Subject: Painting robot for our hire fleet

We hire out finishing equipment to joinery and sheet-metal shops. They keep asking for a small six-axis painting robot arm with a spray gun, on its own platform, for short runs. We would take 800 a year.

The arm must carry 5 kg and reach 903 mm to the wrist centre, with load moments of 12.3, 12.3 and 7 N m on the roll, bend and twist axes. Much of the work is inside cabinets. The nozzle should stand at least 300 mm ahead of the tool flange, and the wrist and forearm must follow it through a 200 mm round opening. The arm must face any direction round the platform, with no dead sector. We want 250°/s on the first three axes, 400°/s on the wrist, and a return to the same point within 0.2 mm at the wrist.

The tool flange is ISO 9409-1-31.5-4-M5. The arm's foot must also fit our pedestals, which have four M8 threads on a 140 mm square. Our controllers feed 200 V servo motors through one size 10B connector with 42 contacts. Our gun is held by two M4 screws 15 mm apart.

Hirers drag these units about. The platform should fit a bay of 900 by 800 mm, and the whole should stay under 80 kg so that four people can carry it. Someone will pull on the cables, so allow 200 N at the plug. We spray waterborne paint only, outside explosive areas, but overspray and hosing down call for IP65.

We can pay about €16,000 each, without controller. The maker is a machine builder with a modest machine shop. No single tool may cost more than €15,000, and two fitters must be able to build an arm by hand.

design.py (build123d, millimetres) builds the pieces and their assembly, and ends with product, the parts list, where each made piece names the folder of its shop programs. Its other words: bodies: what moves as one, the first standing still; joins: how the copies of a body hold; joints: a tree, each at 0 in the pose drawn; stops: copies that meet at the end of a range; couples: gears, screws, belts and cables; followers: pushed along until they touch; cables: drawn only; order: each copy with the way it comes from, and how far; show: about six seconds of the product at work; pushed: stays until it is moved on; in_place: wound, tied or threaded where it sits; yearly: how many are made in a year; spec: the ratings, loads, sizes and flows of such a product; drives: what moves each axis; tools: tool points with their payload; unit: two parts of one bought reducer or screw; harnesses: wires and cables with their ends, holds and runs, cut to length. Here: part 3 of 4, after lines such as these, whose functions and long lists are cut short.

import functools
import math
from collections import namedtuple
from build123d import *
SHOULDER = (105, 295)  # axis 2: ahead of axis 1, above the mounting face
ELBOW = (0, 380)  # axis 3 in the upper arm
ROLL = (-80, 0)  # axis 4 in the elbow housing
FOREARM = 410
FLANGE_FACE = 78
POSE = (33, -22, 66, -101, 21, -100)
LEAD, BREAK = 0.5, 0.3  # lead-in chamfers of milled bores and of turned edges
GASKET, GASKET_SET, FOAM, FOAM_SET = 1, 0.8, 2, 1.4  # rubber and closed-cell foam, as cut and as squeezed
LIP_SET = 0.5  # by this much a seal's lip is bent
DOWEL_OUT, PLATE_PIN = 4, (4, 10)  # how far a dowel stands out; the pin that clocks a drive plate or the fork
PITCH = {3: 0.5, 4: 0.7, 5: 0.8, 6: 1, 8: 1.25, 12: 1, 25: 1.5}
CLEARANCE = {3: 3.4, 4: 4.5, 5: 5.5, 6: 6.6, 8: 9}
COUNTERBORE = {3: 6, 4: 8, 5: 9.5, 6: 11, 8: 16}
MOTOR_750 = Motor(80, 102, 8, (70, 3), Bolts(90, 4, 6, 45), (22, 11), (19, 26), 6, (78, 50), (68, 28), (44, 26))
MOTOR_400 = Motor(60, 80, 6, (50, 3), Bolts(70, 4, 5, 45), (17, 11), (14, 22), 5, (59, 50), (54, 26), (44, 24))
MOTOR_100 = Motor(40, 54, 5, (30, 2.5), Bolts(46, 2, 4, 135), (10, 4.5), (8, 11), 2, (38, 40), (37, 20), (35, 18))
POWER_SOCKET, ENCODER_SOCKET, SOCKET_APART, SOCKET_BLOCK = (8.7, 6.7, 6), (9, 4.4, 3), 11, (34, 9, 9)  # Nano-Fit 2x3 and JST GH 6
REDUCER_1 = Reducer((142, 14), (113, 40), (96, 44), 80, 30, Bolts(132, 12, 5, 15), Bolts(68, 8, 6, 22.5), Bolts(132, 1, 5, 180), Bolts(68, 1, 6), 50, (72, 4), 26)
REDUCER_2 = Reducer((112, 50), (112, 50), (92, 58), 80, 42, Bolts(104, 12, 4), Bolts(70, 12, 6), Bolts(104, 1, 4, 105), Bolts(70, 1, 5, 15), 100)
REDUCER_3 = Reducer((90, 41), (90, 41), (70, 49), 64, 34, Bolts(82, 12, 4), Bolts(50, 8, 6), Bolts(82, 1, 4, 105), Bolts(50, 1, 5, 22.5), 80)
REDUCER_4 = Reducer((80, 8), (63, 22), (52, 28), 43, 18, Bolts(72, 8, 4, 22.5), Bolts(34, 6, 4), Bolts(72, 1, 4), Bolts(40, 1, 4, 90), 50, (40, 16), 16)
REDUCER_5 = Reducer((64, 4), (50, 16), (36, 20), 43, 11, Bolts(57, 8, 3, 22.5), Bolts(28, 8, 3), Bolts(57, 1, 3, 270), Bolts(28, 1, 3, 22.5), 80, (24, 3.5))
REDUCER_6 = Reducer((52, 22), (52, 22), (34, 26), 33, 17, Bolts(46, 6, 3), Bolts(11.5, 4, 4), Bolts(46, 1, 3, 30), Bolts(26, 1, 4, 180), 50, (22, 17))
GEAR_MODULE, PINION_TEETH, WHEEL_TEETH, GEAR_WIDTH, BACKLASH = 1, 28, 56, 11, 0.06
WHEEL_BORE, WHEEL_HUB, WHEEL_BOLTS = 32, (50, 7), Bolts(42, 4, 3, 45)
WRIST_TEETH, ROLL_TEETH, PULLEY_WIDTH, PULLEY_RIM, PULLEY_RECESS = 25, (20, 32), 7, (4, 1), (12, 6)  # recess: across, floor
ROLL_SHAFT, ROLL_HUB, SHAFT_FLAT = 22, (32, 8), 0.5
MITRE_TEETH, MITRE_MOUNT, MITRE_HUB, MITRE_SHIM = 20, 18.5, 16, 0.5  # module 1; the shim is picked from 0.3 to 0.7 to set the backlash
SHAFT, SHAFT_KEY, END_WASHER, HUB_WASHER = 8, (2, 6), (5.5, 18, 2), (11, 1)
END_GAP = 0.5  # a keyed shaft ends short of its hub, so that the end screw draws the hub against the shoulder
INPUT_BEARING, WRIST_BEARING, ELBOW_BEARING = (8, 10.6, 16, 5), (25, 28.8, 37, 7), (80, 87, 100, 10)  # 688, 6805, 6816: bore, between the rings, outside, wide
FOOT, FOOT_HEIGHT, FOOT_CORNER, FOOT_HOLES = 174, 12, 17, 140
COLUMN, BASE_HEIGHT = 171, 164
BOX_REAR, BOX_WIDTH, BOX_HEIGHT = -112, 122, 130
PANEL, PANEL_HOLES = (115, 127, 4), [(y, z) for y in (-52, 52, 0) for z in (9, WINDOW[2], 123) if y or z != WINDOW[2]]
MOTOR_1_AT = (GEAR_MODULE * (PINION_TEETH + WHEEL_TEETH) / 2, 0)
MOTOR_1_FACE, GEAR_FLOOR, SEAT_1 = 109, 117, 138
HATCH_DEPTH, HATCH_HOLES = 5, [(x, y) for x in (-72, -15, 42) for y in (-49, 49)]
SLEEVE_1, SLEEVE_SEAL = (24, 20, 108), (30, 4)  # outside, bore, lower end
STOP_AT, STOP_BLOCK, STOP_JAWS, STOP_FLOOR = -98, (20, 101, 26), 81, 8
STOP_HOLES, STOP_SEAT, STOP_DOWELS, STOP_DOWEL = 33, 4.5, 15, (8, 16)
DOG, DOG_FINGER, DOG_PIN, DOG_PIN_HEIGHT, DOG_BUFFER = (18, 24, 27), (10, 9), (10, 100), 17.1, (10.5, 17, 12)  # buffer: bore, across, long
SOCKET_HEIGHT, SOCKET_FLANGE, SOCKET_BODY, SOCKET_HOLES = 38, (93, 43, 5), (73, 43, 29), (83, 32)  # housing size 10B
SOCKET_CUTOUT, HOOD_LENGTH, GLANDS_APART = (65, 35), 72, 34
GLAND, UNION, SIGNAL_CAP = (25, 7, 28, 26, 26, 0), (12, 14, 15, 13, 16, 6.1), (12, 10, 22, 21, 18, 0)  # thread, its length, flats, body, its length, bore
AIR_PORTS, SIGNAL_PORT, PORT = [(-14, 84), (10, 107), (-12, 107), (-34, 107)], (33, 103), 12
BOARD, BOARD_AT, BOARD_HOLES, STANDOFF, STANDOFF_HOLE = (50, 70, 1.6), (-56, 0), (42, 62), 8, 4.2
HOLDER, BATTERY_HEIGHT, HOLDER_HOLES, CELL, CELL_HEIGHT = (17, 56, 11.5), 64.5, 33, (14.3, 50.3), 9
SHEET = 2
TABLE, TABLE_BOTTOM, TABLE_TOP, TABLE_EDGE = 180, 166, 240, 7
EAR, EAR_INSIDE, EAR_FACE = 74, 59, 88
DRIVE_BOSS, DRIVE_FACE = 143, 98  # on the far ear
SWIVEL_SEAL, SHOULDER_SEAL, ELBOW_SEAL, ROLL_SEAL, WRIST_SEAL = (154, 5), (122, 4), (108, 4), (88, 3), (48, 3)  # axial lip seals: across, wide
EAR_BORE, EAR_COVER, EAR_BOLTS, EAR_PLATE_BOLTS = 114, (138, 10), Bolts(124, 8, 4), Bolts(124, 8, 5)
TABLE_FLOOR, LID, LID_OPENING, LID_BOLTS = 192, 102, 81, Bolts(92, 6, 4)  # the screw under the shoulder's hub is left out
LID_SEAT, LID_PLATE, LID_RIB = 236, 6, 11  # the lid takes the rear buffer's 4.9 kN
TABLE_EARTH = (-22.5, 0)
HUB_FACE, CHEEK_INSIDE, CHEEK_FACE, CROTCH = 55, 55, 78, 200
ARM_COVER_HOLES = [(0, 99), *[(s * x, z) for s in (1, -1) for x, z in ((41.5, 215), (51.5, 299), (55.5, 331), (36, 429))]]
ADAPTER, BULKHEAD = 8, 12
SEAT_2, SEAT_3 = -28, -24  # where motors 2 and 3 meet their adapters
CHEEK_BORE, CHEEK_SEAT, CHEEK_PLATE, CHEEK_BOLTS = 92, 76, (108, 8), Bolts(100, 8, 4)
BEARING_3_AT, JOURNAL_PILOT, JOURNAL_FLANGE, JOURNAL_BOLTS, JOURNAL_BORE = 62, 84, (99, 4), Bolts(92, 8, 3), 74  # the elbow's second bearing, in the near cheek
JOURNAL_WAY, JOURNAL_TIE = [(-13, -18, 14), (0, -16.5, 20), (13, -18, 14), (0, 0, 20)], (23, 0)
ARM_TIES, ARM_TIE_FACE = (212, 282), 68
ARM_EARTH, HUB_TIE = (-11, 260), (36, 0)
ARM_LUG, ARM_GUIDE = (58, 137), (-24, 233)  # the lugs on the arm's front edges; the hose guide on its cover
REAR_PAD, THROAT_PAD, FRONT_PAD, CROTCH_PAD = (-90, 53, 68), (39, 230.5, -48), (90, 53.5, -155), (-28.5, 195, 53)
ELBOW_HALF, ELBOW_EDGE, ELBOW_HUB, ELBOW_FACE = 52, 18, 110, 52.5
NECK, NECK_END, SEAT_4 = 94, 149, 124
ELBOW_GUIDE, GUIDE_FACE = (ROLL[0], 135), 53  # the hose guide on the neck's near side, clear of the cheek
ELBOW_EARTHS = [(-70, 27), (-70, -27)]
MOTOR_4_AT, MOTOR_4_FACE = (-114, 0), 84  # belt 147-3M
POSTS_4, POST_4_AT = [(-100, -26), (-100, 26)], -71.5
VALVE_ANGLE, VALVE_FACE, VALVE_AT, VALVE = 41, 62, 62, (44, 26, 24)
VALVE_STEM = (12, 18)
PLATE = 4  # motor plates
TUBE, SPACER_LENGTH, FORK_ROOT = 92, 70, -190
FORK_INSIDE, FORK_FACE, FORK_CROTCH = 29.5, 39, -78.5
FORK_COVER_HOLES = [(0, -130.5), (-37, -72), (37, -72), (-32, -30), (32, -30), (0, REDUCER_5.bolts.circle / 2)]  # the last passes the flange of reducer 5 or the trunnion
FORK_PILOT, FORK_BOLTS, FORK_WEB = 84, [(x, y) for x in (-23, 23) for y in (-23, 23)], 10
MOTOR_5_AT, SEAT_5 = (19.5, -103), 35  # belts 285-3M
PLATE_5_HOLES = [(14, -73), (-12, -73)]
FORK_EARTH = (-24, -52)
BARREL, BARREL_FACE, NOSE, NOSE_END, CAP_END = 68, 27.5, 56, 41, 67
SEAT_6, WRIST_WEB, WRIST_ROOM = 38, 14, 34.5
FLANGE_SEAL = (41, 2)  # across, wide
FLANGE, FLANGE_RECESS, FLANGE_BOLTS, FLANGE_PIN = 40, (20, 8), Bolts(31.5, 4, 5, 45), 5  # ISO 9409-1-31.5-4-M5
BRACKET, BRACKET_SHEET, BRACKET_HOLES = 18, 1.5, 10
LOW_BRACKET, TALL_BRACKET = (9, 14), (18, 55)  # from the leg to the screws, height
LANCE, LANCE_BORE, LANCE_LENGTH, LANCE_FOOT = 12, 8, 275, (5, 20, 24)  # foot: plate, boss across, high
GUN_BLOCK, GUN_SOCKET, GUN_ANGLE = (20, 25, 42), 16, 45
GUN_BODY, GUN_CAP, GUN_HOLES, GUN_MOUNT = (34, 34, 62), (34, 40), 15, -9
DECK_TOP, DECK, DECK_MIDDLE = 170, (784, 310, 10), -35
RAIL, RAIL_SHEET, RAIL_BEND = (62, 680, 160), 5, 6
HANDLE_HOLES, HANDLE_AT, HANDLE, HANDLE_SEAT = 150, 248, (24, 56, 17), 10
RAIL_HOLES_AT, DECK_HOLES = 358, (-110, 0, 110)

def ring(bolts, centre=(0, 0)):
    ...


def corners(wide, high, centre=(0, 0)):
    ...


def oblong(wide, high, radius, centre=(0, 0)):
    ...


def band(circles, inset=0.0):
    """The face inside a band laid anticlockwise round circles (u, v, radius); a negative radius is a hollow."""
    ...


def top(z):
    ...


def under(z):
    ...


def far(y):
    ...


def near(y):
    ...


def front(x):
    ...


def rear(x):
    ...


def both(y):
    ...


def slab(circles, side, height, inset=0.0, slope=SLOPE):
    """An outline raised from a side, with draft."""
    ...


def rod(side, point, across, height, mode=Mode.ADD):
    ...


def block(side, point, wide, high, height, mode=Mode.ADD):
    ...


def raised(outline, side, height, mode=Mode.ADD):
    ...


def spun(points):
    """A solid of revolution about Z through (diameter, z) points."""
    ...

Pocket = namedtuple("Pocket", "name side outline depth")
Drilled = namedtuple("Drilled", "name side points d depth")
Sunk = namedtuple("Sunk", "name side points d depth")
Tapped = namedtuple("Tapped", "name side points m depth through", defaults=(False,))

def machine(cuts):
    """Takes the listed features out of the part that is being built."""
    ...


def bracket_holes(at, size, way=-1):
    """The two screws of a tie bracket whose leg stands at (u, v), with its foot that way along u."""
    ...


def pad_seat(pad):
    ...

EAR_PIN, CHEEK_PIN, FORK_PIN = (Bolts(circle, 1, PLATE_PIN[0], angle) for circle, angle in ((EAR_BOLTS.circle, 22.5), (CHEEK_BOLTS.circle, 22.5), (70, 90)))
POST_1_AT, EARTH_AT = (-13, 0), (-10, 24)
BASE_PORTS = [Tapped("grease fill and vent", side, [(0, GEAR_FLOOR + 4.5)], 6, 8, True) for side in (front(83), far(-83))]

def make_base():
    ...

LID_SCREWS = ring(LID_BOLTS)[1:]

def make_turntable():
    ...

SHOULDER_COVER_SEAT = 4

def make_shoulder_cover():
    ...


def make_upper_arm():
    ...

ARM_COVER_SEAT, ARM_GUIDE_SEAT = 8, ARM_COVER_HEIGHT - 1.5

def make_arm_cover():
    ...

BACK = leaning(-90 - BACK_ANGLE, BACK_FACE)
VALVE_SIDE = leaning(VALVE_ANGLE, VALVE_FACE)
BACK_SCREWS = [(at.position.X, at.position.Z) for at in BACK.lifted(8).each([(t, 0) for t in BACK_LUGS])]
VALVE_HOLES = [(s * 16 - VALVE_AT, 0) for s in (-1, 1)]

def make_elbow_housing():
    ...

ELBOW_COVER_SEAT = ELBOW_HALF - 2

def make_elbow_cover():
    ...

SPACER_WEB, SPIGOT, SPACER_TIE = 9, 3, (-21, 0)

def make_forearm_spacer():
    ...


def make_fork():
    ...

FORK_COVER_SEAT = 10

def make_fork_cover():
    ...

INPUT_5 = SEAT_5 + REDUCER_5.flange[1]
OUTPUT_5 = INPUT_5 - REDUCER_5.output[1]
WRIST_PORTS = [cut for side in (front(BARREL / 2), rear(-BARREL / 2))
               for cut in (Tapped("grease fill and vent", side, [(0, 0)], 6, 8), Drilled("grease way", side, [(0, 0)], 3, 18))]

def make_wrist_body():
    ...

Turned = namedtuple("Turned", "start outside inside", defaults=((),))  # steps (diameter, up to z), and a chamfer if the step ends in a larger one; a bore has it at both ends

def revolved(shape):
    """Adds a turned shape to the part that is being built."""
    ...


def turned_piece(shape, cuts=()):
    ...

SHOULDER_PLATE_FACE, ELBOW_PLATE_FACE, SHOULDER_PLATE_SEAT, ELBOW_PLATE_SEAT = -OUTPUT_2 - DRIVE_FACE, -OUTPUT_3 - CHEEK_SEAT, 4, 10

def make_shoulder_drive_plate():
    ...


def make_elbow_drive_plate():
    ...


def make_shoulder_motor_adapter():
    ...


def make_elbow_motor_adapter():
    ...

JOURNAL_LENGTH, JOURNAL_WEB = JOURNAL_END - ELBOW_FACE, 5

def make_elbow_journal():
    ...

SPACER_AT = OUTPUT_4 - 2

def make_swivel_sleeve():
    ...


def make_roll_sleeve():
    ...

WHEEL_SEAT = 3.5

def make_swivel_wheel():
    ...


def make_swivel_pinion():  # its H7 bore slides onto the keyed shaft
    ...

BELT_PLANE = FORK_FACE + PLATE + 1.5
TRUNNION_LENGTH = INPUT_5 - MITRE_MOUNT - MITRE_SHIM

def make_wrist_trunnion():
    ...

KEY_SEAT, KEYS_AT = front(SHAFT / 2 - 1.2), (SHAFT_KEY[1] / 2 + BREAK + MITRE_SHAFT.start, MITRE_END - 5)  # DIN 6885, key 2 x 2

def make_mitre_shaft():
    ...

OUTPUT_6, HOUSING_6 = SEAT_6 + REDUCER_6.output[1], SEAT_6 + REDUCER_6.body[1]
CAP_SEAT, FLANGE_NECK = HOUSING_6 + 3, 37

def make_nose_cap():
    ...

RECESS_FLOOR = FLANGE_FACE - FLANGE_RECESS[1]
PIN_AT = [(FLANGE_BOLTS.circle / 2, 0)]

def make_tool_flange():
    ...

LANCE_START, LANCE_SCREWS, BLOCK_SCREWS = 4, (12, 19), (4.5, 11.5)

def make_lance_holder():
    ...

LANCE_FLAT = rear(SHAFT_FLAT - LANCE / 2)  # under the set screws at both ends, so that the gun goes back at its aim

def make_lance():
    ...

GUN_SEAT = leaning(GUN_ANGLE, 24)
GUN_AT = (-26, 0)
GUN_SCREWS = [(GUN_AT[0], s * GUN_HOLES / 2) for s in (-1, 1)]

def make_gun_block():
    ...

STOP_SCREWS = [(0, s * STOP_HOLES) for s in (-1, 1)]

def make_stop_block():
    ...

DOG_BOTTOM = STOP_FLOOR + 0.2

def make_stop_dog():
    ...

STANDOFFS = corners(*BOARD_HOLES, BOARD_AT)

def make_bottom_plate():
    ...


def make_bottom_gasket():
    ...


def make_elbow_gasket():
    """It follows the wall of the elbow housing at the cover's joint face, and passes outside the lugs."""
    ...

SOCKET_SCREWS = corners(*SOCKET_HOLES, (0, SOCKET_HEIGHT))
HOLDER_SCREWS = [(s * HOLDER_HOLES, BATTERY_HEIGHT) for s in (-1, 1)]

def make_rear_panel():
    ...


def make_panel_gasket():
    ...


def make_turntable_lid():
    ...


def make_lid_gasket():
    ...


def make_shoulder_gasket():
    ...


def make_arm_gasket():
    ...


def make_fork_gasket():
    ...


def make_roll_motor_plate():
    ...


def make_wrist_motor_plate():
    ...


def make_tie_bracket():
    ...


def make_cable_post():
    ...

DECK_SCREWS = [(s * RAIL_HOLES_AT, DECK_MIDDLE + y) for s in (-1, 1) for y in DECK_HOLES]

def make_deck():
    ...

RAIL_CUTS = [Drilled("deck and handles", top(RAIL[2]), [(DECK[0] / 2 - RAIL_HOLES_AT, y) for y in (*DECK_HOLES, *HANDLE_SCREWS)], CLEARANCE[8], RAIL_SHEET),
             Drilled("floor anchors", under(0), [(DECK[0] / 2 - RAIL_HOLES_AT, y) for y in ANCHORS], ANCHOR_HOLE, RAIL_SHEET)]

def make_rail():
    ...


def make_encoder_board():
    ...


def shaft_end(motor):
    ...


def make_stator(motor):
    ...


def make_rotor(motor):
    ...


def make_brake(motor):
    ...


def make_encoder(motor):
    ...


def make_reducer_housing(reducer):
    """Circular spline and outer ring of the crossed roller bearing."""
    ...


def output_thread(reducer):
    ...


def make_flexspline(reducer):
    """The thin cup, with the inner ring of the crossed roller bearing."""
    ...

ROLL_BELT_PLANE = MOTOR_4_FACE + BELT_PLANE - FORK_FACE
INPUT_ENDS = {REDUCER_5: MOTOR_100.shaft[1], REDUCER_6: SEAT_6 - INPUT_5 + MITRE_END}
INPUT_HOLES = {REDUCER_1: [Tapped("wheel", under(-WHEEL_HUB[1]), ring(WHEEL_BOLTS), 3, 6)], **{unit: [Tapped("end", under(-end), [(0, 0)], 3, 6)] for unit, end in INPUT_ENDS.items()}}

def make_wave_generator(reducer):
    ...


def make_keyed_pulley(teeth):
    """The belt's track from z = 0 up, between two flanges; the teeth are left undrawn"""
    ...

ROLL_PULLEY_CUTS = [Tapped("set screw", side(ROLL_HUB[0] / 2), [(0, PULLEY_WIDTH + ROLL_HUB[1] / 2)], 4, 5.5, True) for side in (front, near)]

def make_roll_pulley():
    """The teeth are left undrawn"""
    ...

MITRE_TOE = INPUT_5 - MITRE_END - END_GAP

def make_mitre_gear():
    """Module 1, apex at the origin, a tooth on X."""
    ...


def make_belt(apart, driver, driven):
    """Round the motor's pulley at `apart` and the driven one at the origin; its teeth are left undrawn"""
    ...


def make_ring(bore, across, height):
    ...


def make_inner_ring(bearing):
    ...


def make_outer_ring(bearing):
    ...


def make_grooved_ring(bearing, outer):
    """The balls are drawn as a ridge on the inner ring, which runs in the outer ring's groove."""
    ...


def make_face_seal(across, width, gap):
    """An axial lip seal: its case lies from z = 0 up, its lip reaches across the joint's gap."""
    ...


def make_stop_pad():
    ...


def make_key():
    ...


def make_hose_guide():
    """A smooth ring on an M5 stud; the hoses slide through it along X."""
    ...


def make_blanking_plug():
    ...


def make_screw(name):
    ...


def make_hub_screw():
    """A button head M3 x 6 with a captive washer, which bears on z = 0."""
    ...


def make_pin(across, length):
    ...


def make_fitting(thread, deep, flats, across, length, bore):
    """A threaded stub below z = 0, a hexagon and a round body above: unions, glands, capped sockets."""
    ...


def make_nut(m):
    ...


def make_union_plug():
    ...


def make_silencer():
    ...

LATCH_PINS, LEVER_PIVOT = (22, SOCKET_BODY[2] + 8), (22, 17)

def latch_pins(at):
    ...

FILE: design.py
def make_socket_housing():
    with BuildPart() as part:
        raised(band(oblong(*SOCKET_FLANGE[:2], 4)), top(0), SOCKET_FLANGE[2])
        raised(band(oblong(*SOCKET_BODY[:2], 5)), top(0), SOCKET_BODY[2])
        latch_pins(LEVER_PIVOT)
        machine([Pocket("room behind the insert", under(12), band(oblong(*SOCKET_CUTOUT, 3)), 12), Drilled("screws", under(0), corners(*SOCKET_HOLES), CLEARANCE[4], SOCKET_FLANGE[2]),
                 Pocket("insert", top(SOCKET_BODY[2] - 10), band(oblong(*SOCKET_CUTOUT, 3)), 10)])
    return part.part


@functools.cache
def make_socket_lever():
    half, reach = SOCKET_BODY[1] / 2, SOCKET_BODY[0] / 2 + 11
    with BuildPart() as part:
        for side in both(half):
            raised(band([(*LEVER_PIVOT, 5), (reach, LATCH_PINS[1] - 3, 4), (*LATCH_PINS, 5)]), side, 2.5)
            for point in (LEVER_PIVOT, LATCH_PINS):
                rod(side, point, 4, 3, Mode.SUBTRACT)
        rod(near(-half), (reach, LATCH_PINS[1] - 3), 7, 2 * half)
    return part.part


HOOD_CUTS = [Tapped("glands", top(SOCKET_BODY[2] + HOOD_LENGTH), [(s * GLANDS_APART / 2, 0) for s in (-1, 1)], GLAND[0], 8, True)]


def make_hood():
    with BuildPart() as part:
        raised(band(oblong(*SOCKET_BODY[:2], 5)), top(SOCKET_BODY[2]), HOOD_LENGTH)
        fillet(part.edges().group_by(Axis.Z)[-1], 3)
        raised(band(oblong(*SOCKET_CUTOUT, 3), 0.1), under(SOCKET_BODY[2]), 9.5)
        latch_pins(LATCH_PINS)
        raised(band(oblong(*SOCKET_CUTOUT, 3)), top(SOCKET_BODY[2] + 14), HOOD_LENGTH - 22, Mode.SUBTRACT)
        machine(HOOD_CUTS)
    return part.part


def make_battery_holder():
    with BuildPart() as part:
        raised(band(oblong(10, 2 * HOLDER_HOLES + 8, 4)), top(0), 2)
        block(top(0), (0, 0), *HOLDER)
        rod(near(-CELL[1] / 2), (0, CELL_HEIGHT), *CELL, Mode.SUBTRACT)
        machine([Drilled("screws", top(2), [(0, s * HOLDER_HOLES) for s in (-1, 1)], CLEARANCE[3], 2)])
    return part.part


VALVE_PORTS, VALVE_SOCKET = [(0, s * 6.5) for s in (-1, 1)], (0, 2.5)
VALVE_CUTS = [Drilled("screws", top(VALVE[2]), [(x + VALVE_AT, y) for x, y in VALVE_HOLES], CLEARANCE[3], VALVE[2]), Tapped("ports", top(VALVE[2]), VALVE_PORTS, 8, 7)]


def make_valve():
    with BuildPart() as part:
        raised(band(oblong(*VALVE[:2], 3)), top(0), VALVE[2])
        rod(under(0), (0, 0), *VALVE_STEM)
        block(under(-VALVE_STEM[1]), VALVE_SOCKET, 4, ENCODER_SOCKET[1], -ENCODER_SOCKET[2], Mode.SUBTRACT)
        machine(VALVE_CUTS)
    return part.part


GUN_PORTS, GUN_BOLTS = [(-26, 0), (25, -8), (25, 8)], [(GUN_MOUNT, y) for _, y in GUN_SCREWS]  # ports: paint, atomising air, trigger air
CAP_THREAD, GUN_EARTH = (12, 6), (far(-GUN_BODY[1] / 2), (12, 12))
GUN_CUTS = [
    Drilled("screws", top(GUN_BODY[0]), GUN_BOLTS, CLEARANCE[4], GUN_BODY[0]),
    Sunk("screw heads", top(GUN_BODY[0] - 5), GUN_BOLTS, COUNTERBORE[4], 5),
    Tapped("ports", under(0), GUN_PORTS, 8, 7),
    Tapped("earth", GUN_EARTH[0], [GUN_EARTH[1]], 4, 7),
    *[Tapped("caps", side, [(0, GUN_BODY[0] / 2)], CAP_THREAD[0], CAP_THREAD[1] + 2, True) for side in (front(GUN_BODY[2] / 2), rear(-GUN_BODY[2] / 2))],
]
ELBOW_OUTLET = Pos(0, 0, 8) * Rot(0, GUN_ANGLE, 0) * Pos(0, 0, 18)


def make_hose_elbow():
    with BuildPart() as part:
        revolved(Turned(-6, [(8, 0), (11, 12, 2)]))
        add(ELBOW_OUTLET * spun([(0, -18), (10, -18), (12, -10), (12, -1), (10, 0), (0, 0)]))
    return part.part


def make_gun_body():
    """It lies on z = 0 and sprays toward -X."""
    high, wide, long = GUN_BODY
    with BuildPart() as part:
        raised(band(oblong(wide, high, 4, (0, high / 2))), front(-long / 2), long)
        machine(GUN_CUTS)
    return part.part


def make_gun_cap():
    return turned_piece(Turned(-CAP_THREAD[1], [(CAP_THREAD[0], 0), (GUN_CAP[0], GUN_CAP[1] - 12, 3), (20, GUN_CAP[1], 2)]))


def make_air_cap():
    with BuildPart() as part:
        revolved(Turned(-CAP_THREAD[1], [(CAP_THREAD[0], 0), (30, 12, 2), (8, 15, 2)], [(4, 10), (1, 15)]))
        for s in (-1, 1):
            add(slab(oblong(7, 9, 3, (s * 9, 0)), top(11), 11, slope=0.12))
    return part.part


@functools.cache
def make_handle():
    wide, high, thick = HANDLE
    half = HANDLE_HOLES / 2
    with BuildPart() as part:
        with BuildSketch(Plane.YZ) as side:
            Polygon((-half - 14, 0), (14 - half, 0), (22 - half, high - thick), (half - 22, high - thick), (half - 14, 0), (half + 14, 0), (half - 2, high), (2 - half, high), align=None)
            fillet(side.vertices().filter_by(lambda v: v.Y > 1), 12)
        extrude(amount=wide / 2, both=True)
        fillet([edge for edge in part.edges() if abs(edge.center().X) > wide / 2 - 0.1 and edge.center().Z > 1], 4)
        holes = [(0, -half), (0, half)]
        machine([Sunk("screw heads", top(HANDLE_SEAT), holes, 14, high), Drilled("screws", top(HANDLE_SEAT), holes, CLEARANCE[8], HANDLE_SEAT)])
    return part.part


# ================================================================ places
TURN = lambda angle: Rot(0, 0, angle)
OTHER_SIDE = TURN(180)
LINK_0 = Pos(0, 0, DECK_TOP) * TURN(90)
LINK_1 = LINK_0 * TURN(POSE[0])
LINK_2 = LINK_1 * Pos(SHOULDER[0], 0, SHOULDER[1]) * Rot(0, POSE[1], 0)
LINK_3 = LINK_2 * Pos(0, 0, ELBOW[1]) * Rot(0, POSE[2], 0)
LINK_4 = LINK_3 * Pos(*ROLL, FOREARM) * TURN(POSE[3])
LINK_5 = LINK_4 * Rot(0, POSE[4], 0)
LINK_6 = LINK_5 * TURN(POSE[5])
ARM_SIDES, FORK_SIDES = (LINK_2 * OTHER_SIDE, LINK_2), (LINK_4 * OTHER_SIDE, LINK_4)

AT_RAILS = [Pos(0, DECK_MIDDLE) * TURN(angle) * Pos(-DECK[0] / 2, 0) for angle in (0, 180)]
AT_HANDLES = [Pos(s * RAIL_HOLES_AT, DECK_MIDDLE + t * HANDLE_AT, RAIL[2]) for s in (-1, 1) for t in (-1, 1)]
AT_BOTTOM = LINK_0 * Pos(0, 0, HATCH_DEPTH - SHEET)
AT_BOARD = AT_BOTTOM * Pos(*BOARD_AT, STANDOFF)
AT_PANEL = LINK_0 * front(BOX_REAR - GASKET_SET - PANEL[2]).at()
AT_HOLDER = AT_PANEL * Pos(0, BATTERY_HEIGHT, PANEL[2]) * TURN(90)  # the cell comes out with the rear panel, while the encoders stay plugged in
AT_SOCKET = AT_PANEL * under(0).at((0, SOCKET_HEIGHT))
AT_GLANDS = [AT_SOCKET * Pos(s * GLANDS_APART / 2, 0, SOCKET_BODY[2] + HOOD_LENGTH) for s in (1, -1)]
AT_STOP = LINK_0 * Pos(STOP_AT, 0, BOX_HEIGHT)
AT_EAR = LINK_1 * near(EAR_FACE).at(SHOULDER)
AT_SHOULDER_PLATE, AT_ELBOW_PLATE = LINK_1 * far(-DRIVE_FACE).at(SHOULDER), LINK_2 * far(-CHEEK_SEAT).at(ELBOW)
AT_JOURNAL, AT_ELBOW_BEARING = LINK_3 * near(ELBOW_FACE).at() * TURN(-90), LINK_3 * near(BEARING_3_AT).at()
AT_CHEEKS = [side * far(-CHEEK_FACE).at() for side in ARM_SIDES]
AT_FORK_FACES = [side * far(-FORK_FACE).at() for side in FORK_SIDES]
ON_GASKET = Pos(0, 0, GASKET_SET)
AT_SPACER, AT_TRUNNION = LINK_4 * Pos(0, 0, SPACER_AT - FOREARM), LINK_4 * near(-INPUT_5).at()
AT_VALVE = LINK_3 * VALVE_SIDE.at((-VALVE_AT, 0))
AT_HOLDER_FOOT = LINK_6 * Pos(0, 0, FLANGE_FACE)
AT_GUN_BLOCK = AT_HOLDER_FOOT * Pos(0, 0, LANCE_START + LANCE_LENGTH - GUN_SOCKET)
AT_GUN = AT_GUN_BLOCK * GUN_SEAT.at(GUN_AT) * Pos(-GUN_MOUNT, 0)

MOTORS = {1: MOTOR_400, 2: MOTOR_750, 3: MOTOR_400, 4: MOTOR_100, 5: MOTOR_100, 6: MOTOR_100}
AT_MOTOR = {
    1: LINK_0 * top(MOTOR_1_FACE).at(MOTOR_1_AT) * TURN(-90),
    2: LINK_2 * far(SEAT_2).at() * TURN(-90),
    3: LINK_3 * far(SEAT_3).at() * TURN(-90),
    4: LINK_3 * top(MOTOR_4_FACE).at(MOTOR_4_AT) * TURN(180),
    5: AT_FORK_FACES[0] * Pos(*MOTOR_5_AT),
    6: AT_FORK_FACES[1] * Pos(*MOTOR_5_AT),
}
REDUCERS = {1: REDUCER_1, 2: REDUCER_2, 3: REDUCER_3, 4: REDUCER_4, 5: REDUCER_5, 6: REDUCER_6}
AT_REDUCER = {
    1: LINK_0 * top(SEAT_1).at(),
    2: LINK_2 * far(SEAT_2 - ADAPTER).at(),
    3: LINK_3 * far(SEAT_3 - ADAPTER).at(),
    4: LINK_3 * top(SEAT_4).at(ROLL),
    5: LINK_4 * far(INPUT_5).at(),
    6: LINK_5 * top(SEAT_6).at(),
}
AT_OUTPUT = {k: AT_REDUCER[k] * TURN(POSE[k - 1] * (-1 if k == 5 else 1)) for k in REDUCERS}
AT_WHEEL = AT_REDUCER[1] * Pos(0, 0, -WHEEL_HUB[1] - GEAR_WIDTH)
AT_ROTOR_1 = AT_MOTOR[1] * TURN(180 / PINION_TEETH)
AT_PULLEYS = [*[AT_MOTOR[k] * Pos(0, 0, BELT_PLANE - FORK_FACE) for k in (4, 5, 6)], LINK_5 * far(-BELT_PLANE).at(), LINK_4 * near(BELT_PLANE).at()]
AT_ROLL_PULLEY = LINK_3 * top(ROLL_BELT_PLANE).at(ROLL)
MESH = TURN(180 / MITRE_TEETH)
AT_MITRES, AT_MITRE_SHAFT = [LINK_5 * far(0).at(), LINK_5 * MESH], LINK_5 * near(-INPUT_5).at()
AT_HUB_SCREWS = [*[at * Pos(0, 0, PULLEY_RECESS[1]) for at in AT_PULLEYS], *[at * under(MITRE_TOE).at() for at in AT_MITRES]]
AT_KEYS = [at * KEY_SEAT.at((0, z)) for at, z in (*zip([AT_MITRE_SHAFT] * 2, KEYS_AT), (AT_REDUCER[5], KEYS_AT[0]), (AT_REDUCER[6] * MESH, SHAFT_KEY[1] / 2 + BREAK - INPUT_ENDS[REDUCER_6]))]
AT_PADS = [link * side.at(point) for link, (side, point) in zip((LINK_2, LINK_2, LINK_2, LINK_1), map(pad_seat, (REAR_PAD, FRONT_PAD, CROTCH_PAD, THROAT_PAD)))]
AT_PLATE_PINS = [at * Pos(*ring(pin)[0], DOWEL_OUT - PLATE_PIN[1]) for at, pin in ((AT_SHOULDER_PLATE, EAR_PIN), (AT_ELBOW_PLATE, CHEEK_PIN), (AT_SPACER * Pos(0, 0, SPACER_LENGTH + SPIGOT), FORK_PIN))]
AT_GUIDES = [LINK_3 * near(GUIDE_FACE).at(ELBOW_GUIDE) * TURN(55), AT_CHEEKS[0] * ON_GASKET * Pos(*ARM_GUIDE, ARM_GUIDE_SEAT) * TURN(90)]
AT_TIES = [LINK_2 * near(HUB_FACE).at(HUB_TIE) * TURN(180), *[LINK_2 * near(ARM_TIE_FACE).at((-5, z)) for z in ARM_TIES], AT_JOURNAL * Pos(*JOURNAL_TIE, JOURNAL_LENGTH) * TURN(180),
           AT_SPACER * Pos(*SPACER_TIE, SPACER_LENGTH + SPIGOT)]
AT_EARTHS = {  # where the earth rings lie
    "Base": [LINK_0 * under(MOTOR_1_FACE).at(EARTH_AT) * TURN(180)],
    "Turntable": [LINK_1 * top(TABLE_FLOOR).at(TABLE_EARTH) * TURN(90)],
    "Arm": [LINK_2 * near(ARM_TIE_FACE).at(ARM_EARTH) * TURN(90)],
    "Elbow": [LINK_3 * at * TURN(180) for at in under(MOTOR_4_FACE + PLATE).each(ELBOW_EARTHS)],
    "Fork": [LINK_4 * far(-FORK_FACE).at(FORK_EARTH) * TURN(-90)],
    "Gun": [AT_GUN * GUN_EARTH[0].at(GUN_EARTH[1]) * TURN(-45)],
}
AT_POSTS = [LINK_0 * under(MOTOR_1_FACE).at(POST_1_AT), LINK_3 * under(MOTOR_4_FACE + PLATE).at((POST_4_AT, 0)) * TURN(180)]
AT_INPUT_BEARINGS = [AT_TRUNNION * Pos(0, 0, z) for z in (0, TRUNNION_LENGTH - INPUT_BEARING[3])]
AT_WRIST_BEARING = LINK_4 * near(-BARREL_FACE).at()


def on(frames, side, points):
    return [frame * at for frame in (frames if isinstance(frames, (list, tuple)) else [frames]) for at in side.each(points)]


def motor_screws(*axes):
    motor = MOTORS[axes[0]]
    return on([AT_MOTOR[k] for k in axes], under(-motor.flange), ring(motor.bolts))


def housing_screws(k):
    return on(AT_REDUCER[k], top(REDUCERS[k].flange[1]), ring(REDUCERS[k].bolts))

def grease_plugs(frame, ports):
    return [at for port in ports if isinstance(port, Tapped) for at in on(frame, port.side.lifted(-0.3), port.points)]


# Cap screws are class 12.9, button heads 10.9. All but the earth screws are set with medium threadlocker, which also seals threads that run through a wall;
# the seats of reducers, motors, drive plates, trunnion, spacer and fork get anaerobic flange sealant. Neither film is drawn or listed as a join
SCREWS = {  # name: size, body, places
    "Deck screw": ("ISO7380 M8x25", "base", top(DECK_TOP).each(DECK_SCREWS)),
    "Handle screw": ("ISO4762 M8x25", "base", on(AT_HANDLES, top(HANDLE_SEAT), [(0, s * HANDLE_HOLES / 2) for s in (-1, 1)])),
    "Foot bolt": ("ISO4762 M8x20", "base", on(LINK_0, top(FOOT_HEIGHT), corners(FOOT_HOLES, FOOT_HOLES))),
    "Bottom screw": ("ISO7380 M4x8", "base", on(AT_BOTTOM, under(0), HATCH_HOLES)),
    "Board screw": ("ISO7380 M3x6", "base", on(AT_BOARD, top(BOARD[2]), corners(*BOARD_HOLES))),
    "Holder screw": ("ISO7380 M3x6", "base", on(AT_PANEL, top(PANEL[2] + 2), HOLDER_SCREWS)),
    "Panel screw": ("ISO7380 M4x10", "base", on(AT_PANEL, under(0), PANEL_HOLES)),
    "Socket screw": ("ISO4762 M4x10", "base", on(AT_PANEL, under(-SOCKET_FLANGE[2]), SOCKET_SCREWS)),
    "Stop screw": ("ISO7380 M6x16", "base", on(AT_STOP, top(STOP_SEAT), STOP_SCREWS)),
    "Base post screw": ("ISO7380 M3x6", "base", on(AT_POSTS[0], top(BRACKET_SHEET), bracket_holes((0, 0), TALL_BRACKET))),
    **{f"{name} earth screw": (f"ISO7380 M4x{length}", body, on(AT_EARTHS[name], top(1), [(0, 0)])) for name, length, body in (
        ("Base", 8, "base"), ("Turntable", 6, "turntable"), ("Arm", 8, "upper arm"), ("Elbow", 8, "elbow"), ("Fork", 6, "forearm"), ("Gun", 6, "flange"))},
    "Motor 1 screw": ("ISO4762 M5x14", "base", motor_screws(1)),
    "Reducer 1 screw": ("ISO4762 M5x25", "base", housing_screws(1)),
    "Shaft end screw": ("ISO7380 M5x10", None, [AT_MOTOR[k] * Pos(0, 0, MOTORS[k].shaft[1] + END_GAP + END_WASHER[2]) for k in (1, 2, 3)]),
    "Wheel screw": ("ISO4762 M3x12", "input 1", on(AT_WHEEL, under(WHEEL_SEAT), ring(WHEEL_BOLTS))),
    "Output 1 screw": ("ISO4762 M6x20", "turntable", on(LINK_1, top(TABLE_FLOOR), ring(REDUCER_1.out_bolts))),
    "Lid screw": ("ISO7380 M4x12", "turntable", on(LINK_1, top(LID_SEAT + GASKET_SET + LID_PLATE), LID_SCREWS)),
    "Base grease plug": ("ISO4026 M6x6", "base", grease_plugs(LINK_0, BASE_PORTS)),
    "Wrist grease plug": ("ISO4026 M6x6", "wrist", grease_plugs(LINK_5, WRIST_PORTS)),
    "Shoulder cover screw": ("ISO4762 M4x10", "turntable", on(AT_EAR * ON_GASKET, top(SHOULDER_COVER_SEAT), ring(EAR_BOLTS))),
    "Shoulder plate screw": ("ISO4762 M5x14", "turntable", on(AT_SHOULDER_PLATE, top(SHOULDER_PLATE_SEAT), ring(EAR_PLATE_BOLTS))),
    "Output 2 screw": ("ISO4762 M6x20", "turntable", on(AT_SHOULDER_PLATE, top(SHOULDER_PLATE_SEAT), ring(REDUCER_2.out_bolts))),
    "Motor 2 screw": ("ISO4762 M6x14", "upper arm", motor_screws(2)),
    "Reducer 2 screw": ("ISO4762 M4x70", "upper arm", housing_screws(2)),
    "Arm tie screw": ("ISO7380 M3x6", "upper arm", on(AT_TIES[:3], top(BRACKET_SHEET), bracket_holes((0, 0), LOW_BRACKET))),
    "Arm cover screw": ("ISO4762 M4x16", "upper arm", on(AT_CHEEKS, top(GASKET_SET + ARM_COVER_SEAT), ARM_COVER_HOLES)),
    "Elbow plate screw": ("ISO4762 M4x16", "upper arm", on(AT_ELBOW_PLATE, top(CHEEK_PLATE[1]), ring(CHEEK_BOLTS))),
    "Output 3 screw": ("ISO4762 M6x16", "upper arm", on(AT_ELBOW_PLATE, top(ELBOW_PLATE_SEAT), ring(REDUCER_3.out_bolts))),
    "Motor 3 screw": ("ISO4762 M5x12", "elbow", motor_screws(3)),
    "Reducer 3 screw": ("ISO4762 M4x60", "elbow", housing_screws(3)),
    "Journal screw": ("ISO4762 M3x12", "elbow", on(AT_JOURNAL, top(JOURNAL_FLANGE[1]), ring(JOURNAL_BOLTS))),
    "Elbow tie screw": ("ISO7380 M3x6", "elbow", on(AT_TIES[3], top(BRACKET_SHEET), bracket_holes((0, 0), LOW_BRACKET))),
    "Elbow post screw": ("ISO7380 M3x6", "elbow", on(AT_POSTS[1], top(BRACKET_SHEET), bracket_holes((0, 0), TALL_BRACKET))),
    "Motor 4 screw": ("ISO4762 M4x10", "elbow", motor_screws(4)),
    "Roll plate screw": ("ISO4762 M4x10", "elbow", on(LINK_3, under(MOTOR_4_FACE), POSTS_4)),
    "Reducer 4 screw": ("ISO4762 M4x16", "elbow", housing_screws(4)),
    "Elbow cover screw": ("ISO7380 M4x10", "elbow", [at for side in both(ELBOW_COVER_SEAT) for at in on(LINK_3, side, BACK_SCREWS)]),
    "Valve screw": ("ISO4762 M3x30", "elbow", on(LINK_3, VALVE_SIDE.lifted(VALVE[2]), VALVE_HOLES)),
    "Output 4 screw": ("ISO4762 M4x14", "forearm", on(AT_SPACER, top(SPACER_WEB), ring(REDUCER_4.out_bolts))),
    "Spacer tie screw": ("ISO7380 M3x6", "forearm", on(AT_TIES[4], top(BRACKET_SHEET), bracket_holes((0, 0), LOW_BRACKET))),
    "Fork screw": ("ISO4762 M5x16", "forearm", on(LINK_4, top(FORK_ROOT + FORK_WEB), FORK_BOLTS)),
    "Wrist motor screw": ("ISO4762 M4x10", "forearm", motor_screws(5, 6)),
    "Wrist plate screw": ("ISO7380 M4x10", "forearm", on(AT_FORK_FACES, top(PLATE), PLATE_5_HOLES)),
    "Cheek screw": ("ISO7380 M3x10", "forearm", on(FORK_SIDES, far(-INPUT_5), ring(REDUCER_5.bolts))),
    "Fork cover screw": ("ISO4762 M3x16", "forearm", on(AT_FORK_FACES, top(GASKET_SET + FORK_COVER_SEAT), FORK_COVER_HOLES[:-1])),
    "Fork tip screw": ("ISO4762 M3x20", "forearm", on(AT_FORK_FACES, top(GASKET_SET + FORK_COVER_SEAT), FORK_COVER_HOLES[-1:])),
    "Output 5 screw": ("ISO4762 M3x12", "wrist", on(LINK_5, far(WRIST_WEB), ring(REDUCER_5.out_bolts))),
    "Reducer 6 screw": ("ISO4762 M3x30", "wrist", on(LINK_5, top(CAP_SEAT), ring(REDUCER_6.bolts))),
    "Output 6 screw": ("ISO4762 M4x12", "flange", on(LINK_6, top(RECESS_FLOOR), ring(REDUCER_6.out_bolts))),
    "Tool screw": ("ISO7380 M5x10", "flange", on(AT_HOLDER_FOOT, top(LANCE_FOOT[0]), ring(FLANGE_BOLTS))),
    "Lance set screw": ("ISO4026 M4x5", "flange", [at for frame, places in ((AT_HOLDER_FOOT, LANCE_SCREWS), (AT_GUN_BLOCK, BLOCK_SCREWS)) for at in on(frame, LANCE_FLAT.lifted(5), [(0, z) for z in places])]),
    "Gun screw": ("ISO4762 M4x35", "flange", on(AT_GUN_BLOCK, GUN_SEAT.lifted(GUN_BODY[0] - 5), GUN_SCREWS)),
    "Pulley set screw": ("ISO4026 M4x5", "input 4", [at for cut in ROLL_PULLEY_CUTS for at in on(AT_ROLL_PULLEY, cut.side.lifted(-SHAFT_FLAT), cut.points)]),
}


def screws(name):
    size, _, places = SCREWS[name]
    return [at * make_screw(size) for at in places]


if __name__ == "__main__":
    arm_cover, fork_cover, hose_elbow = make_arm_cover(), make_fork_cover(), make_hose_elbow()
    assembly = Compound(children=[
        *[at * make_rail() for at in AT_RAILS],  # Rail
        Pos(0, 0, RAIL[2]) * make_deck(),  # Deck-1
        *[at * make_handle() for at in AT_HANDLES],  # Handle
        *[at * make_nut(8) for at in on(AT_RAILS, under(RAIL[2] - RAIL_SHEET), RAIL_CUTS[0].points)],  # Rail nut
        LINK_0 * make_base(),  # Base-1
        AT_BOTTOM * make_bottom_plate(),  # Bottom plate-1
        AT_BOTTOM * Pos(0, 0, SHEET) * make_bottom_gasket(),  # Bottom gasket-1
        *[AT_BOTTOM * Pos(*at) * make_ring(3, STANDOFF_HOLE, STANDOFF) for at in STANDOFFS],  # Standoff
        AT_BOARD * make_encoder_board(),  # Encoder board-1
        AT_HOLDER * make_battery_holder(),  # Battery holder-1
        AT_HOLDER * near(-CELL[1] / 2).at((0, CELL_HEIGHT)) * make_pin(*CELL),  # Backup cell-1
        AT_PANEL * make_rear_panel(),  # Rear panel-1
        AT_PANEL * Pos(0, 0, PANEL[2]) * make_panel_gasket(),  # Panel gasket-1
        AT_SOCKET * make_socket_housing(),  # Main socket-1
        *[AT_SOCKET * TURN(angle) * make_socket_lever() for angle in (0, 180)],  # Socket lever
        AT_SOCKET * make_hood(),  # Main plug hood-1
        *[at * make_fitting(*GLAND) for at in AT_GLANDS],  # Cable gland
        *[at * make_fitting(*UNION) for at in on(AT_PANEL, under(0), AIR_PORTS)],  # Air union
        *[at * make_union_plug() for at in on(AT_PANEL, under(-UNION[4]), AIR_PORTS[1:])],  # Union plug
        AT_PANEL * under(0).at(SIGNAL_PORT) * make_fitting(*SIGNAL_CAP),  # Option port cap-1
        *[at * TURN(30) * make_nut(PORT) for at in on(AT_PANEL, top(PANEL[2]), [*AIR_PORTS, SIGNAL_PORT])],  # Port nut
        AT_STOP * make_stop_block(),  # Stop block-1
        *[AT_STOP * Pos(0, s * STOP_DOWELS, -10) * make_pin(*STOP_DOWEL) for s in (-1, 1)],  # Stop dowel
        AT_STOP * near(-DOG_PIN[1] / 2).at((0, DOG_PIN_HEIGHT)) * make_pin(*DOG_PIN),  # Dog pin-1
        *[AT_STOP * side.at((0, DOG_PIN_HEIGHT)) * make_ring(*DOG_BUFFER) for side in both(DOG[1] / 2)],  # Dog buffer
        AT_STOP * Pos(0, 0, DOG_BOTTOM) * make_stop_dog(),  # Stop dog-1
        *[at * make_cable_post() for at in AT_POSTS],  # Cable post
        *[at * make_tie_bracket() for at in AT_TIES],  # Tie bracket
        *[AT_MOTOR[k] * make_stator(MOTOR_400) for k in (1, 3)],  # Motor 400 stator
        *[at * make_rotor(MOTOR_400) for at in (AT_ROTOR_1, AT_MOTOR[3] * TURN(90))],  # Motor 400 rotor
        *[AT_MOTOR[k] * make_brake(MOTOR_400) for k in (1, 3)],  # Motor 400 brake
        *[AT_MOTOR[k] * make_encoder(MOTOR_400) for k in (1, 3)],  # Motor 400 encoder
        AT_MOTOR[2] * make_stator(MOTOR_750),  # Motor 750 stator-1
        AT_MOTOR[2] * TURN(90) * make_rotor(MOTOR_750),  # Motor 750 rotor-1
        AT_MOTOR[2] * make_brake(MOTOR_750),  # Motor 750 brake-1
        AT_MOTOR[2] * make_encoder(MOTOR_750),  # Motor 750 encoder-1
        *[AT_MOTOR[k] * make_stator(MOTOR_100) for k in (4, 5, 6)],  # Motor 100 stator
        *[AT_MOTOR[k] * make_rotor(MOTOR_100) for k in (4, 5, 6)],  # Motor 100 rotor
        *[AT_MOTOR[k] * make_brake(MOTOR_100) for k in (4, 5, 6)],  # Motor 100 brake
        *[AT_MOTOR[k] * make_encoder(MOTOR_100) for k in (4, 5, 6)],  # Motor 100 encoder
        AT_REDUCER[1] * make_reducer_housing(REDUCER_1),  # Reducer 1 housing-1
        AT_OUTPUT[1] * make_flexspline(REDUCER_1),  # Reducer 1 flexspline-1
        AT_REDUCER[1] * make_wave_generator(REDUCER_1),  # Reducer 1 wave generator-1
        AT_REDUCER[2] * make_reducer_housing(REDUCER_2),  # Reducer 2 housing-1
        AT_OUTPUT[2] * make_flexspline(REDUCER_2),  # Reducer 2 flexspline-1
        AT_REDUCER[2] * make_wave_generator(REDUCER_2),  # Reducer 2 wave generator-1
        AT_REDUCER[3] * make_reducer_housing(REDUCER_3),  # Reducer 3 housing-1
        AT_OUTPUT[3] * make_flexspline(REDUCER_3),  # Reducer 3 flexspline-1
        AT_REDUCER[3] * make_wave_generator(REDUCER_3),  # Reducer 3 wave generator-1
        AT_REDUCER[4] * make_reducer_housing(REDUCER_4),  # Reducer 4 housing-1
        AT_OUTPUT[4] * make_flexspline(REDUCER_4),  # Reducer 4 flexspline-1
        AT_REDUCER[4] * make_wave_generator(REDUCER_4),  # Reducer 4 wave generator-1
        AT_REDUCER[5] * make_reducer_housing(REDUCER_5),  # Reducer 5 housing-1
        AT_OUTPUT[5] * make_flexspline(REDUCER_5),  # Reducer 5 flexspline-1
        AT_REDUCER[5] * make_wave_generator(REDUCER_5),  # Reducer 5 wave generator-1
        AT_REDUCER[6] * make_reducer_housing(REDUCER_6),  # Reducer 6 housing-1
        AT_OUTPUT[6] * make_flexspline(REDUCER_6),  # Reducer 6 flexspline-1
        AT_REDUCER[6] * MESH * make_wave_generator(REDUCER_6),  # Reducer 6 wave generator-1
        AT_WHEEL * make_swivel_wheel(),  # Swivel wheel-1
        AT_ROTOR_1 * Pos(0, 0, MOTOR_400.shoulder[1]) * make_swivel_pinion(),  # Swivel pinion-1
        AT_ROTOR_1 * Pos(0, 0, MOTOR_400.shaft[1] + END_GAP) * make_ring(*END_WASHER),  # End washer-1
        LINK_0 * Pos(0, 0, GEAR_FLOOR - 5) * make_ring(SLEEVE_1[0] - 2 * LIP_SET, *SLEEVE_SEAL),  # Sleeve seal-1
        LINK_1 * make_turntable(),  # Turntable-1
        LINK_1 * Pos(0, 0, TABLE_BOTTOM) * make_face_seal(*SWIVEL_SEAL, TABLE_BOTTOM - BASE_HEIGHT),  # Swivel seal-1
        LINK_1 * Pos(0, 0, TABLE_FLOOR) * make_swivel_sleeve(),  # Swivel sleeve-1
        LINK_1 * Pos(0, 0, LID_SEAT) * make_lid_gasket(),  # Lid gasket-1
        LINK_1 * Pos(0, 0, LID_SEAT) * ON_GASKET * make_turntable_lid(),  # Turntable lid-1
        AT_EAR * make_shoulder_gasket(),  # Shoulder gasket-1
        AT_EAR * ON_GASKET * make_shoulder_cover(),  # Shoulder cover-1
        AT_SHOULDER_PLATE * make_shoulder_drive_plate(),  # Shoulder drive plate-1
        *[LINK_1 * side.at(SHOULDER) * make_face_seal(*SHOULDER_SEAL, EAR_INSIDE - HUB_FACE) for side in both(EAR_INSIDE)],  # Shoulder seal
        *[at * make_pin(*PLATE_PIN) for at in AT_PLATE_PINS],  # Plate pin
        LINK_2 * make_upper_arm(),  # Upper arm-1
        LINK_2 * far(SEAT_2).at() * make_shoulder_motor_adapter(),  # Shoulder motor adapter-1
        *[at * make_arm_gasket() for at in AT_CHEEKS],  # Arm gasket
        *[at * ON_GASKET * arm_cover for at in AT_CHEEKS],  # Arm cover
        *[at * make_stop_pad() for at in AT_PADS],  # Stop pad
        *[at * make_hose_guide() for at in AT_GUIDES],  # Hose guide
        AT_ELBOW_PLATE * make_elbow_drive_plate(),  # Elbow drive plate-1
        *[LINK_2 * side.at(ELBOW) * make_face_seal(*ELBOW_SEAL, CHEEK_INSIDE - ELBOW_FACE) for side in both(CHEEK_INSIDE)],  # Elbow seal
        AT_JOURNAL * make_elbow_journal(),  # Elbow journal-1
        AT_ELBOW_BEARING * make_grooved_ring(ELBOW_BEARING, True),  # Elbow bearing outer ring-1
        AT_ELBOW_BEARING * make_grooved_ring(ELBOW_BEARING, False),  # Elbow bearing inner ring-1
        LINK_3 * make_elbow_housing(),  # Elbow housing-1
        LINK_3 * BACK.at() * make_elbow_gasket(),  # Elbow gasket-1
        LINK_3 * make_elbow_cover(),  # Elbow cover-1
        LINK_3 * far(SEAT_3).at() * make_elbow_motor_adapter(),  # Elbow motor adapter-1
        LINK_3 * Pos(0, 0, MOTOR_4_FACE) * make_roll_motor_plate(),  # Roll motor plate-1
        AT_PULLEYS[0] * make_keyed_pulley(ROLL_TEETH[0]),  # Roll motor pulley-1
        *[at * make_keyed_pulley(WRIST_TEETH) for at in AT_PULLEYS[1:]],  # Small pulley
        AT_ROLL_PULLEY * make_roll_pulley(),  # Roll pulley-1
        LINK_3 * top(ROLL_BELT_PLANE + 0.5).at(ROLL) * make_belt((MOTOR_4_AT[0] - ROLL[0], 0), *ROLL_TEETH),  # Roll belt-1
        AT_VALVE * make_valve(),  # Trigger valve-1
        AT_VALVE * Pos(*VALVE_PORTS[0], VALVE[2]) * make_silencer(),  # Exhaust silencer-1
        AT_VALVE * Pos(*VALVE_PORTS[1], VALVE[2]) * hose_elbow,  # Valve fitting-1
        AT_SPACER * make_forearm_spacer(),  # Forearm spacer-1
        AT_SPACER * make_face_seal(*ROLL_SEAL, SPACER_AT - NECK_END),  # Roll seal-1
        AT_SPACER * Pos(0, 0, SPACER_WEB) * make_roll_sleeve(),  # Roll sleeve-1
        LINK_4 * make_fork(),  # Fork-1
        *[at * make_blanking_plug() for at in on(LINK_4, top(FORK_CROTCH - 0.5), FORK_BOLTS)],  # Blanking plug
        *[at * make_wrist_motor_plate() for at in AT_FORK_FACES],  # Wrist motor plate
        *[at * make_fork_gasket() for at in AT_FORK_FACES],  # Fork gasket
        *[at * ON_GASKET * fork_cover for at in AT_FORK_FACES],  # Fork cover
        *[side * far(-BELT_PLANE - 0.5).at() * make_belt(MOTOR_5_AT, WRIST_TEETH, WRIST_TEETH) for side in FORK_SIDES],  # Wrist belt
        AT_TRUNNION * make_wrist_trunnion(),  # Wrist trunnion-1
        *[at * make_outer_ring(INPUT_BEARING) for at in AT_INPUT_BEARINGS],  # Input bearing outer ring
        *[at * make_inner_ring(INPUT_BEARING) for at in AT_INPUT_BEARINGS],  # Input bearing inner ring
        AT_WRIST_BEARING * make_outer_ring(WRIST_BEARING),  # Wrist bearing outer ring-1
        AT_WRIST_BEARING * make_inner_ring(WRIST_BEARING),  # Wrist bearing inner ring-1
        AT_MITRE_SHAFT * make_mitre_shaft(),  # Mitre shaft-1
        AT_MITRE_SHAFT * Pos(0, 0, INPUT_BEARING[3]) * make_ring(SHAFT + 0.1, SHAFT + 2, TRUNNION_LENGTH - 2 * INPUT_BEARING[3]),  # Bearing spacer-1
        *[at * make_key() for at in AT_KEYS],  # Key
        *[at * Pos(0, 0, MITRE_MOUNT) * make_ring(SHAFT + 0.1, SHAFT + 2, MITRE_SHIM) for at in AT_MITRES],  # Mitre shim
        *[at * make_hub_screw() for at in AT_HUB_SCREWS],  # Hub screw
        *[at * make_mitre_gear() for at in AT_MITRES],  # Mitre gear
        LINK_5 * make_wrist_body(),  # Wrist body-1
        *[LINK_5 * side.at() * make_face_seal(*WRIST_SEAL, FORK_INSIDE - BARREL_FACE) for side in (near(-BARREL_FACE), far(OUTPUT_5 + 2))],  # Wrist seal
        LINK_5 * Pos(0, 0, NOSE_END) * make_ring(REDUCER_6.flange[0], NOSE, GASKET),  # Nose gasket-1
        LINK_5 * Pos(0, 0, HOUSING_6) * make_ring(FLANGE_NECK - LIP_SET, *FLANGE_SEAL),  # Flange seal-1
        LINK_5 * make_nose_cap(),  # Nose cap-1
        LINK_6 * make_tool_flange(),  # Tool flange-1
        AT_HOLDER_FOOT * Pos(*PIN_AT[0], -5) * make_pin(FLANGE_PIN, 10),  # Tool pin-1
        AT_HOLDER_FOOT * make_lance_holder(),  # Lance holder-1
        AT_HOLDER_FOOT * Pos(0, 0, LANCE_START) * make_lance(),  # Lance-1
        AT_GUN_BLOCK * make_gun_block(),  # Gun block-1
        AT_GUN * make_gun_body(),  # Gun body-1
        AT_GUN * front(GUN_BODY[2] / 2).at((0, GUN_BODY[0] / 2)) * make_gun_cap(),  # Gun piston cap-1
        AT_GUN * rear(-GUN_BODY[2] / 2).at((0, GUN_BODY[0] / 2)) * make_air_cap(),  # Gun air cap-1
        *[at * hose_elbow for at in on(AT_GUN, under(0), GUN_PORTS[:2])],  # Gun elbow
        AT_GUN * under(0).at(GUN_PORTS[2]) * hose_elbow,  # Trigger elbow-1
        *screws("Deck screw"),  # Deck screw
        *screws("Handle screw"),  # Handle screw
        *screws("Foot bolt"),  # Foot bolt
        *screws("Bottom screw"),  # Bottom screw
        *screws("Board screw"),  # Board screw
        *screws("Holder screw"),  # Holder screw
        *screws("Panel screw"),  # Panel screw
        *screws("Socket screw"),  # Socket screw
        *screws("Stop screw"),  # Stop screw
        *screws("Base post screw"),  # Base post screw
        *screws("Base earth screw"),  # Base earth screw
        *screws("Turntable earth screw"),  # Turntable earth screw
        *screws("Arm earth screw"),  # Arm earth screw
        *screws("Elbow earth screw"),  # Elbow earth screw
        *screws("Fork earth screw"),  # Fork earth screw
        *screws("Gun earth screw"),  # Gun earth screw
        *screws("Motor 1 screw"),  # Motor 1 screw
        *screws("Reducer 1 screw"),  # Reducer 1 screw
        *screws("Shaft end screw"),  # Shaft end screw
        *screws("Wheel screw"),  # Wheel screw
        *screws("Output 1 screw"),  # Output 1 screw
        *screws("Lid screw"),  # Lid screw
        *screws("Base grease plug"),  # Base grease plug
        *screws("Wrist grease plug"),  # Wrist grease plug
        *screws("Shoulder cover screw"),  # Shoulder cover screw
        *screws("Shoulder plate screw"),  # Shoulder plate screw
        *screws("Output 2 screw"),  # Output 2 screw
        *screws("Motor 2 screw"),  # Motor 2 screw
        *screws("Reducer 2 screw"),  # Reducer 2 screw
        *screws("Arm tie screw"),  # Arm tie screw
        *screws("Arm cover screw"),  # Arm cover screw
        *screws("Elbow plate screw"),  # Elbow plate screw
        *screws("Output 3 screw"),  # Output 3 screw
        *screws("Motor 3 screw"),  # Motor 3 screw
        *screws("Reducer 3 screw"),  # Reducer 3 screw
        *screws("Journal screw"),  # Journal screw
        *screws("Elbow tie screw"),  # Elbow tie screw
        *screws("Elbow post screw"),  # Elbow post screw
        *screws("Motor 4 screw"),  # Motor 4 screw
        *screws("Roll plate screw"),  # Roll plate screw
        *screws("Reducer 4 screw"),  # Reducer 4 screw
        *screws("Elbow cover screw"),  # Elbow cover screw
        *screws("Valve screw"),  # Valve screw
        *screws("Output 4 screw"),  # Output 4 screw
        *screws("Spacer tie screw"),  # Spacer tie screw
        *screws("Fork screw"),  # Fork screw
        *screws("Wrist motor screw"),  # Wrist motor screw
        *screws("Wrist plate screw"),  # Wrist plate screw
        *screws("Cheek screw"),  # Cheek screw
        *screws("Fork cover screw"),  # Fork cover screw
        *screws("Fork tip screw"),  # Fork tip screw
        *screws("Output 5 screw"),  # Output 5 screw
        *screws("Reducer 6 screw"),  # Reducer 6 screw
        *screws("Output 6 screw"),  # Output 6 screw
        *screws("Tool screw"),  # Tool screw
        *screws("Lance set screw"),  # Lance set screw
        *screws("Gun screw"),  # Gun screw
        *screws("Pulley set screw"),  # Pulley set screw
    ])


# ================================================================ product
X, Y, Z = (1, 0, 0), (0, 1, 0), (0, 0, 1)
BACKWARD, FAR, DOWN = (-1, 0, 0), (0, -1, 0), (0, 0, -1)
LINKS = ("base", "turntable", "upper arm", "elbow", "forearm", "wrist", "flange")
AXES = ("swivel", "shoulder", "elbow", "roll", "bend", "twist")
WHITE = "#e6e8db paint"
WATTS = {MOTOR_750: 750, MOTOR_400: 400, MOTOR_100: 100}


def spot(frame, *point):
    return [round(v, 4) for v in (frame * Pos(*point)).position]


def way(frame, direction):
    return [round(v, 7) for v in ((frame * Pos(*direction)).position - frame.position).normalized()]


def every(name, count=None):
    return [f"{name}-{k + 1}" for k in range(count or len(SCREWS[name][2]))]


def motor_part(k, part):
    return f"Motor {WATTS[MOTORS[k]]} {part}-{[j for j in MOTORS if MOTORS[j] is MOTORS[k]].index(k) + 1}"


def motor_case(k):
    return [motor_part(k, part) for part in ("stator", "brake", "encoder")]


def whole_motor(k):
    return [*motor_case(k), motor_part(k, "rotor")]


def whole_reducer(k):
    return [f"Reducer {k} {part}-1" for part in ("housing", "flexspline", "wave generator")]


def threads(cuts):
    return [{"male": False, "d": cut.m, "pitch": PITCH[cut.m], "from": spot(at, 0, 0), "to": spot(at, 0, 0, -cut.depth)} for cut in cuts if isinstance(cut, Tapped) for at in cut.side.each(cut.points)]


def stub(d, length, pitch):
    return [{"male": True, "d": d, "pitch": pitch, "from": [0, 0, 0], "to": [0, 0, -length]}]


def made(material, finish, *names):
    return {name: {"folder": name.lower().replace(" ", "_"), "material": material, "finish": finish} for name in names}


def bought(name, material, finish, grams, **more):
    return {"bought": name, "material": material, "finish": finish, "grams": grams, **more}

def motor_pieces(motor, torque, grams):
    name = f"AC servo motor {WATTS[motor]} W 200 V, {torque} N m, {motor.frame} mm flange, short build, 6500 rpm, with shaft seal, 24 V brake and 17-bit absolute encoder"
    parts = zip(("stator", "rotor", "brake", "encoder"), ("black paint", "steel", "dark grey paint", "#8c1f1a paint"), grams, ([], threads(shaft_end(motor)), [], []))
    return {f"Motor {WATTS[motor]} {part}": bought(name, "steel", finish, g, threads=listed) for part, finish, g, listed in parts}


def reducer_pieces(k, size, grams):
    unit = REDUCERS[k]
    name = f"strain wave reducer unit, size {size}, {unit.ratio}:1, sealed, with two dowels and crossed roller output bearing" + ", input shaft in its own bearings" * bool(unit.nose)
    holes = threads([Tapped("output", top(unit.output[1]), ring(unit.out_bolts), unit.out_bolts.m, output_thread(unit))])
    parts = zip(("housing", "flexspline", "wave generator"), ("blackened steel", "steel", "steel"), grams, ([], holes, threads(INPUT_HOLES.get(unit, []))))
    return {f"Reducer {k} {part}": bought(name, "steel", finish, g, threads=listed) for part, finish, g, listed in parts}


def put(copies, frame=None, direction=Z, travel=40):
    copies = (every(copies) if copies in SCREWS else [copies]) if isinstance(copies, str) else copies
    return {"put": copies, "from": way(frame, direction), "travel": travel} if frame else {"put": copies}


def fitted(name, steps, frame, direction, travel):
    """A group that is built on the bench, and the step that puts it in."""
    return [{"group": name, "steps": steps}, put("@" + name, frame, direction, travel)]


def hub_on(hub, screw):
    """A keyed pulley or gear, and the screw in its shaft's end."""
    return [put(copy, AT_HUB_SCREWS[screw - 1], Z, 20) for copy in (hub, f"Hub screw-{screw}")]


def drive_cartridge(k, adapter_):
    at = AT_MOTOR[k]
    steps = [put(adapter_), put(whole_motor(k), at, DOWN), put(f"Motor {k} screw", at, DOWN, 20), put(whole_reducer(k)[2], at), put(f"Shaft end screw-{k}", at), put(whole_reducer(k)[:2], at)]
    return [*fitted(f"drive {k}", steps, at, Z, 220), put(f"Reducer {k} screw", at, Z, 90)]


def belt_motor(k, plate, screws_, pulley, travel, direction):
    at = AT_MOTOR[k]
    return fitted(f"motor {k}", [put(plate), put(whole_motor(k), at, DOWN, 20), put(screws_, at, DOWN, 12), *hub_on(pulley, k - 3)], at, direction, travel)


def rings(name, n=1):
    return [f"{name} bearing {part} ring-{n}" for part in ("outer", "inner")]


def closed(gasket_, cover, screws_, frame, direction=Z):
    return [put(gasket_, frame, direction), put(cover, frame, direction), put(screws_, frame, direction)]
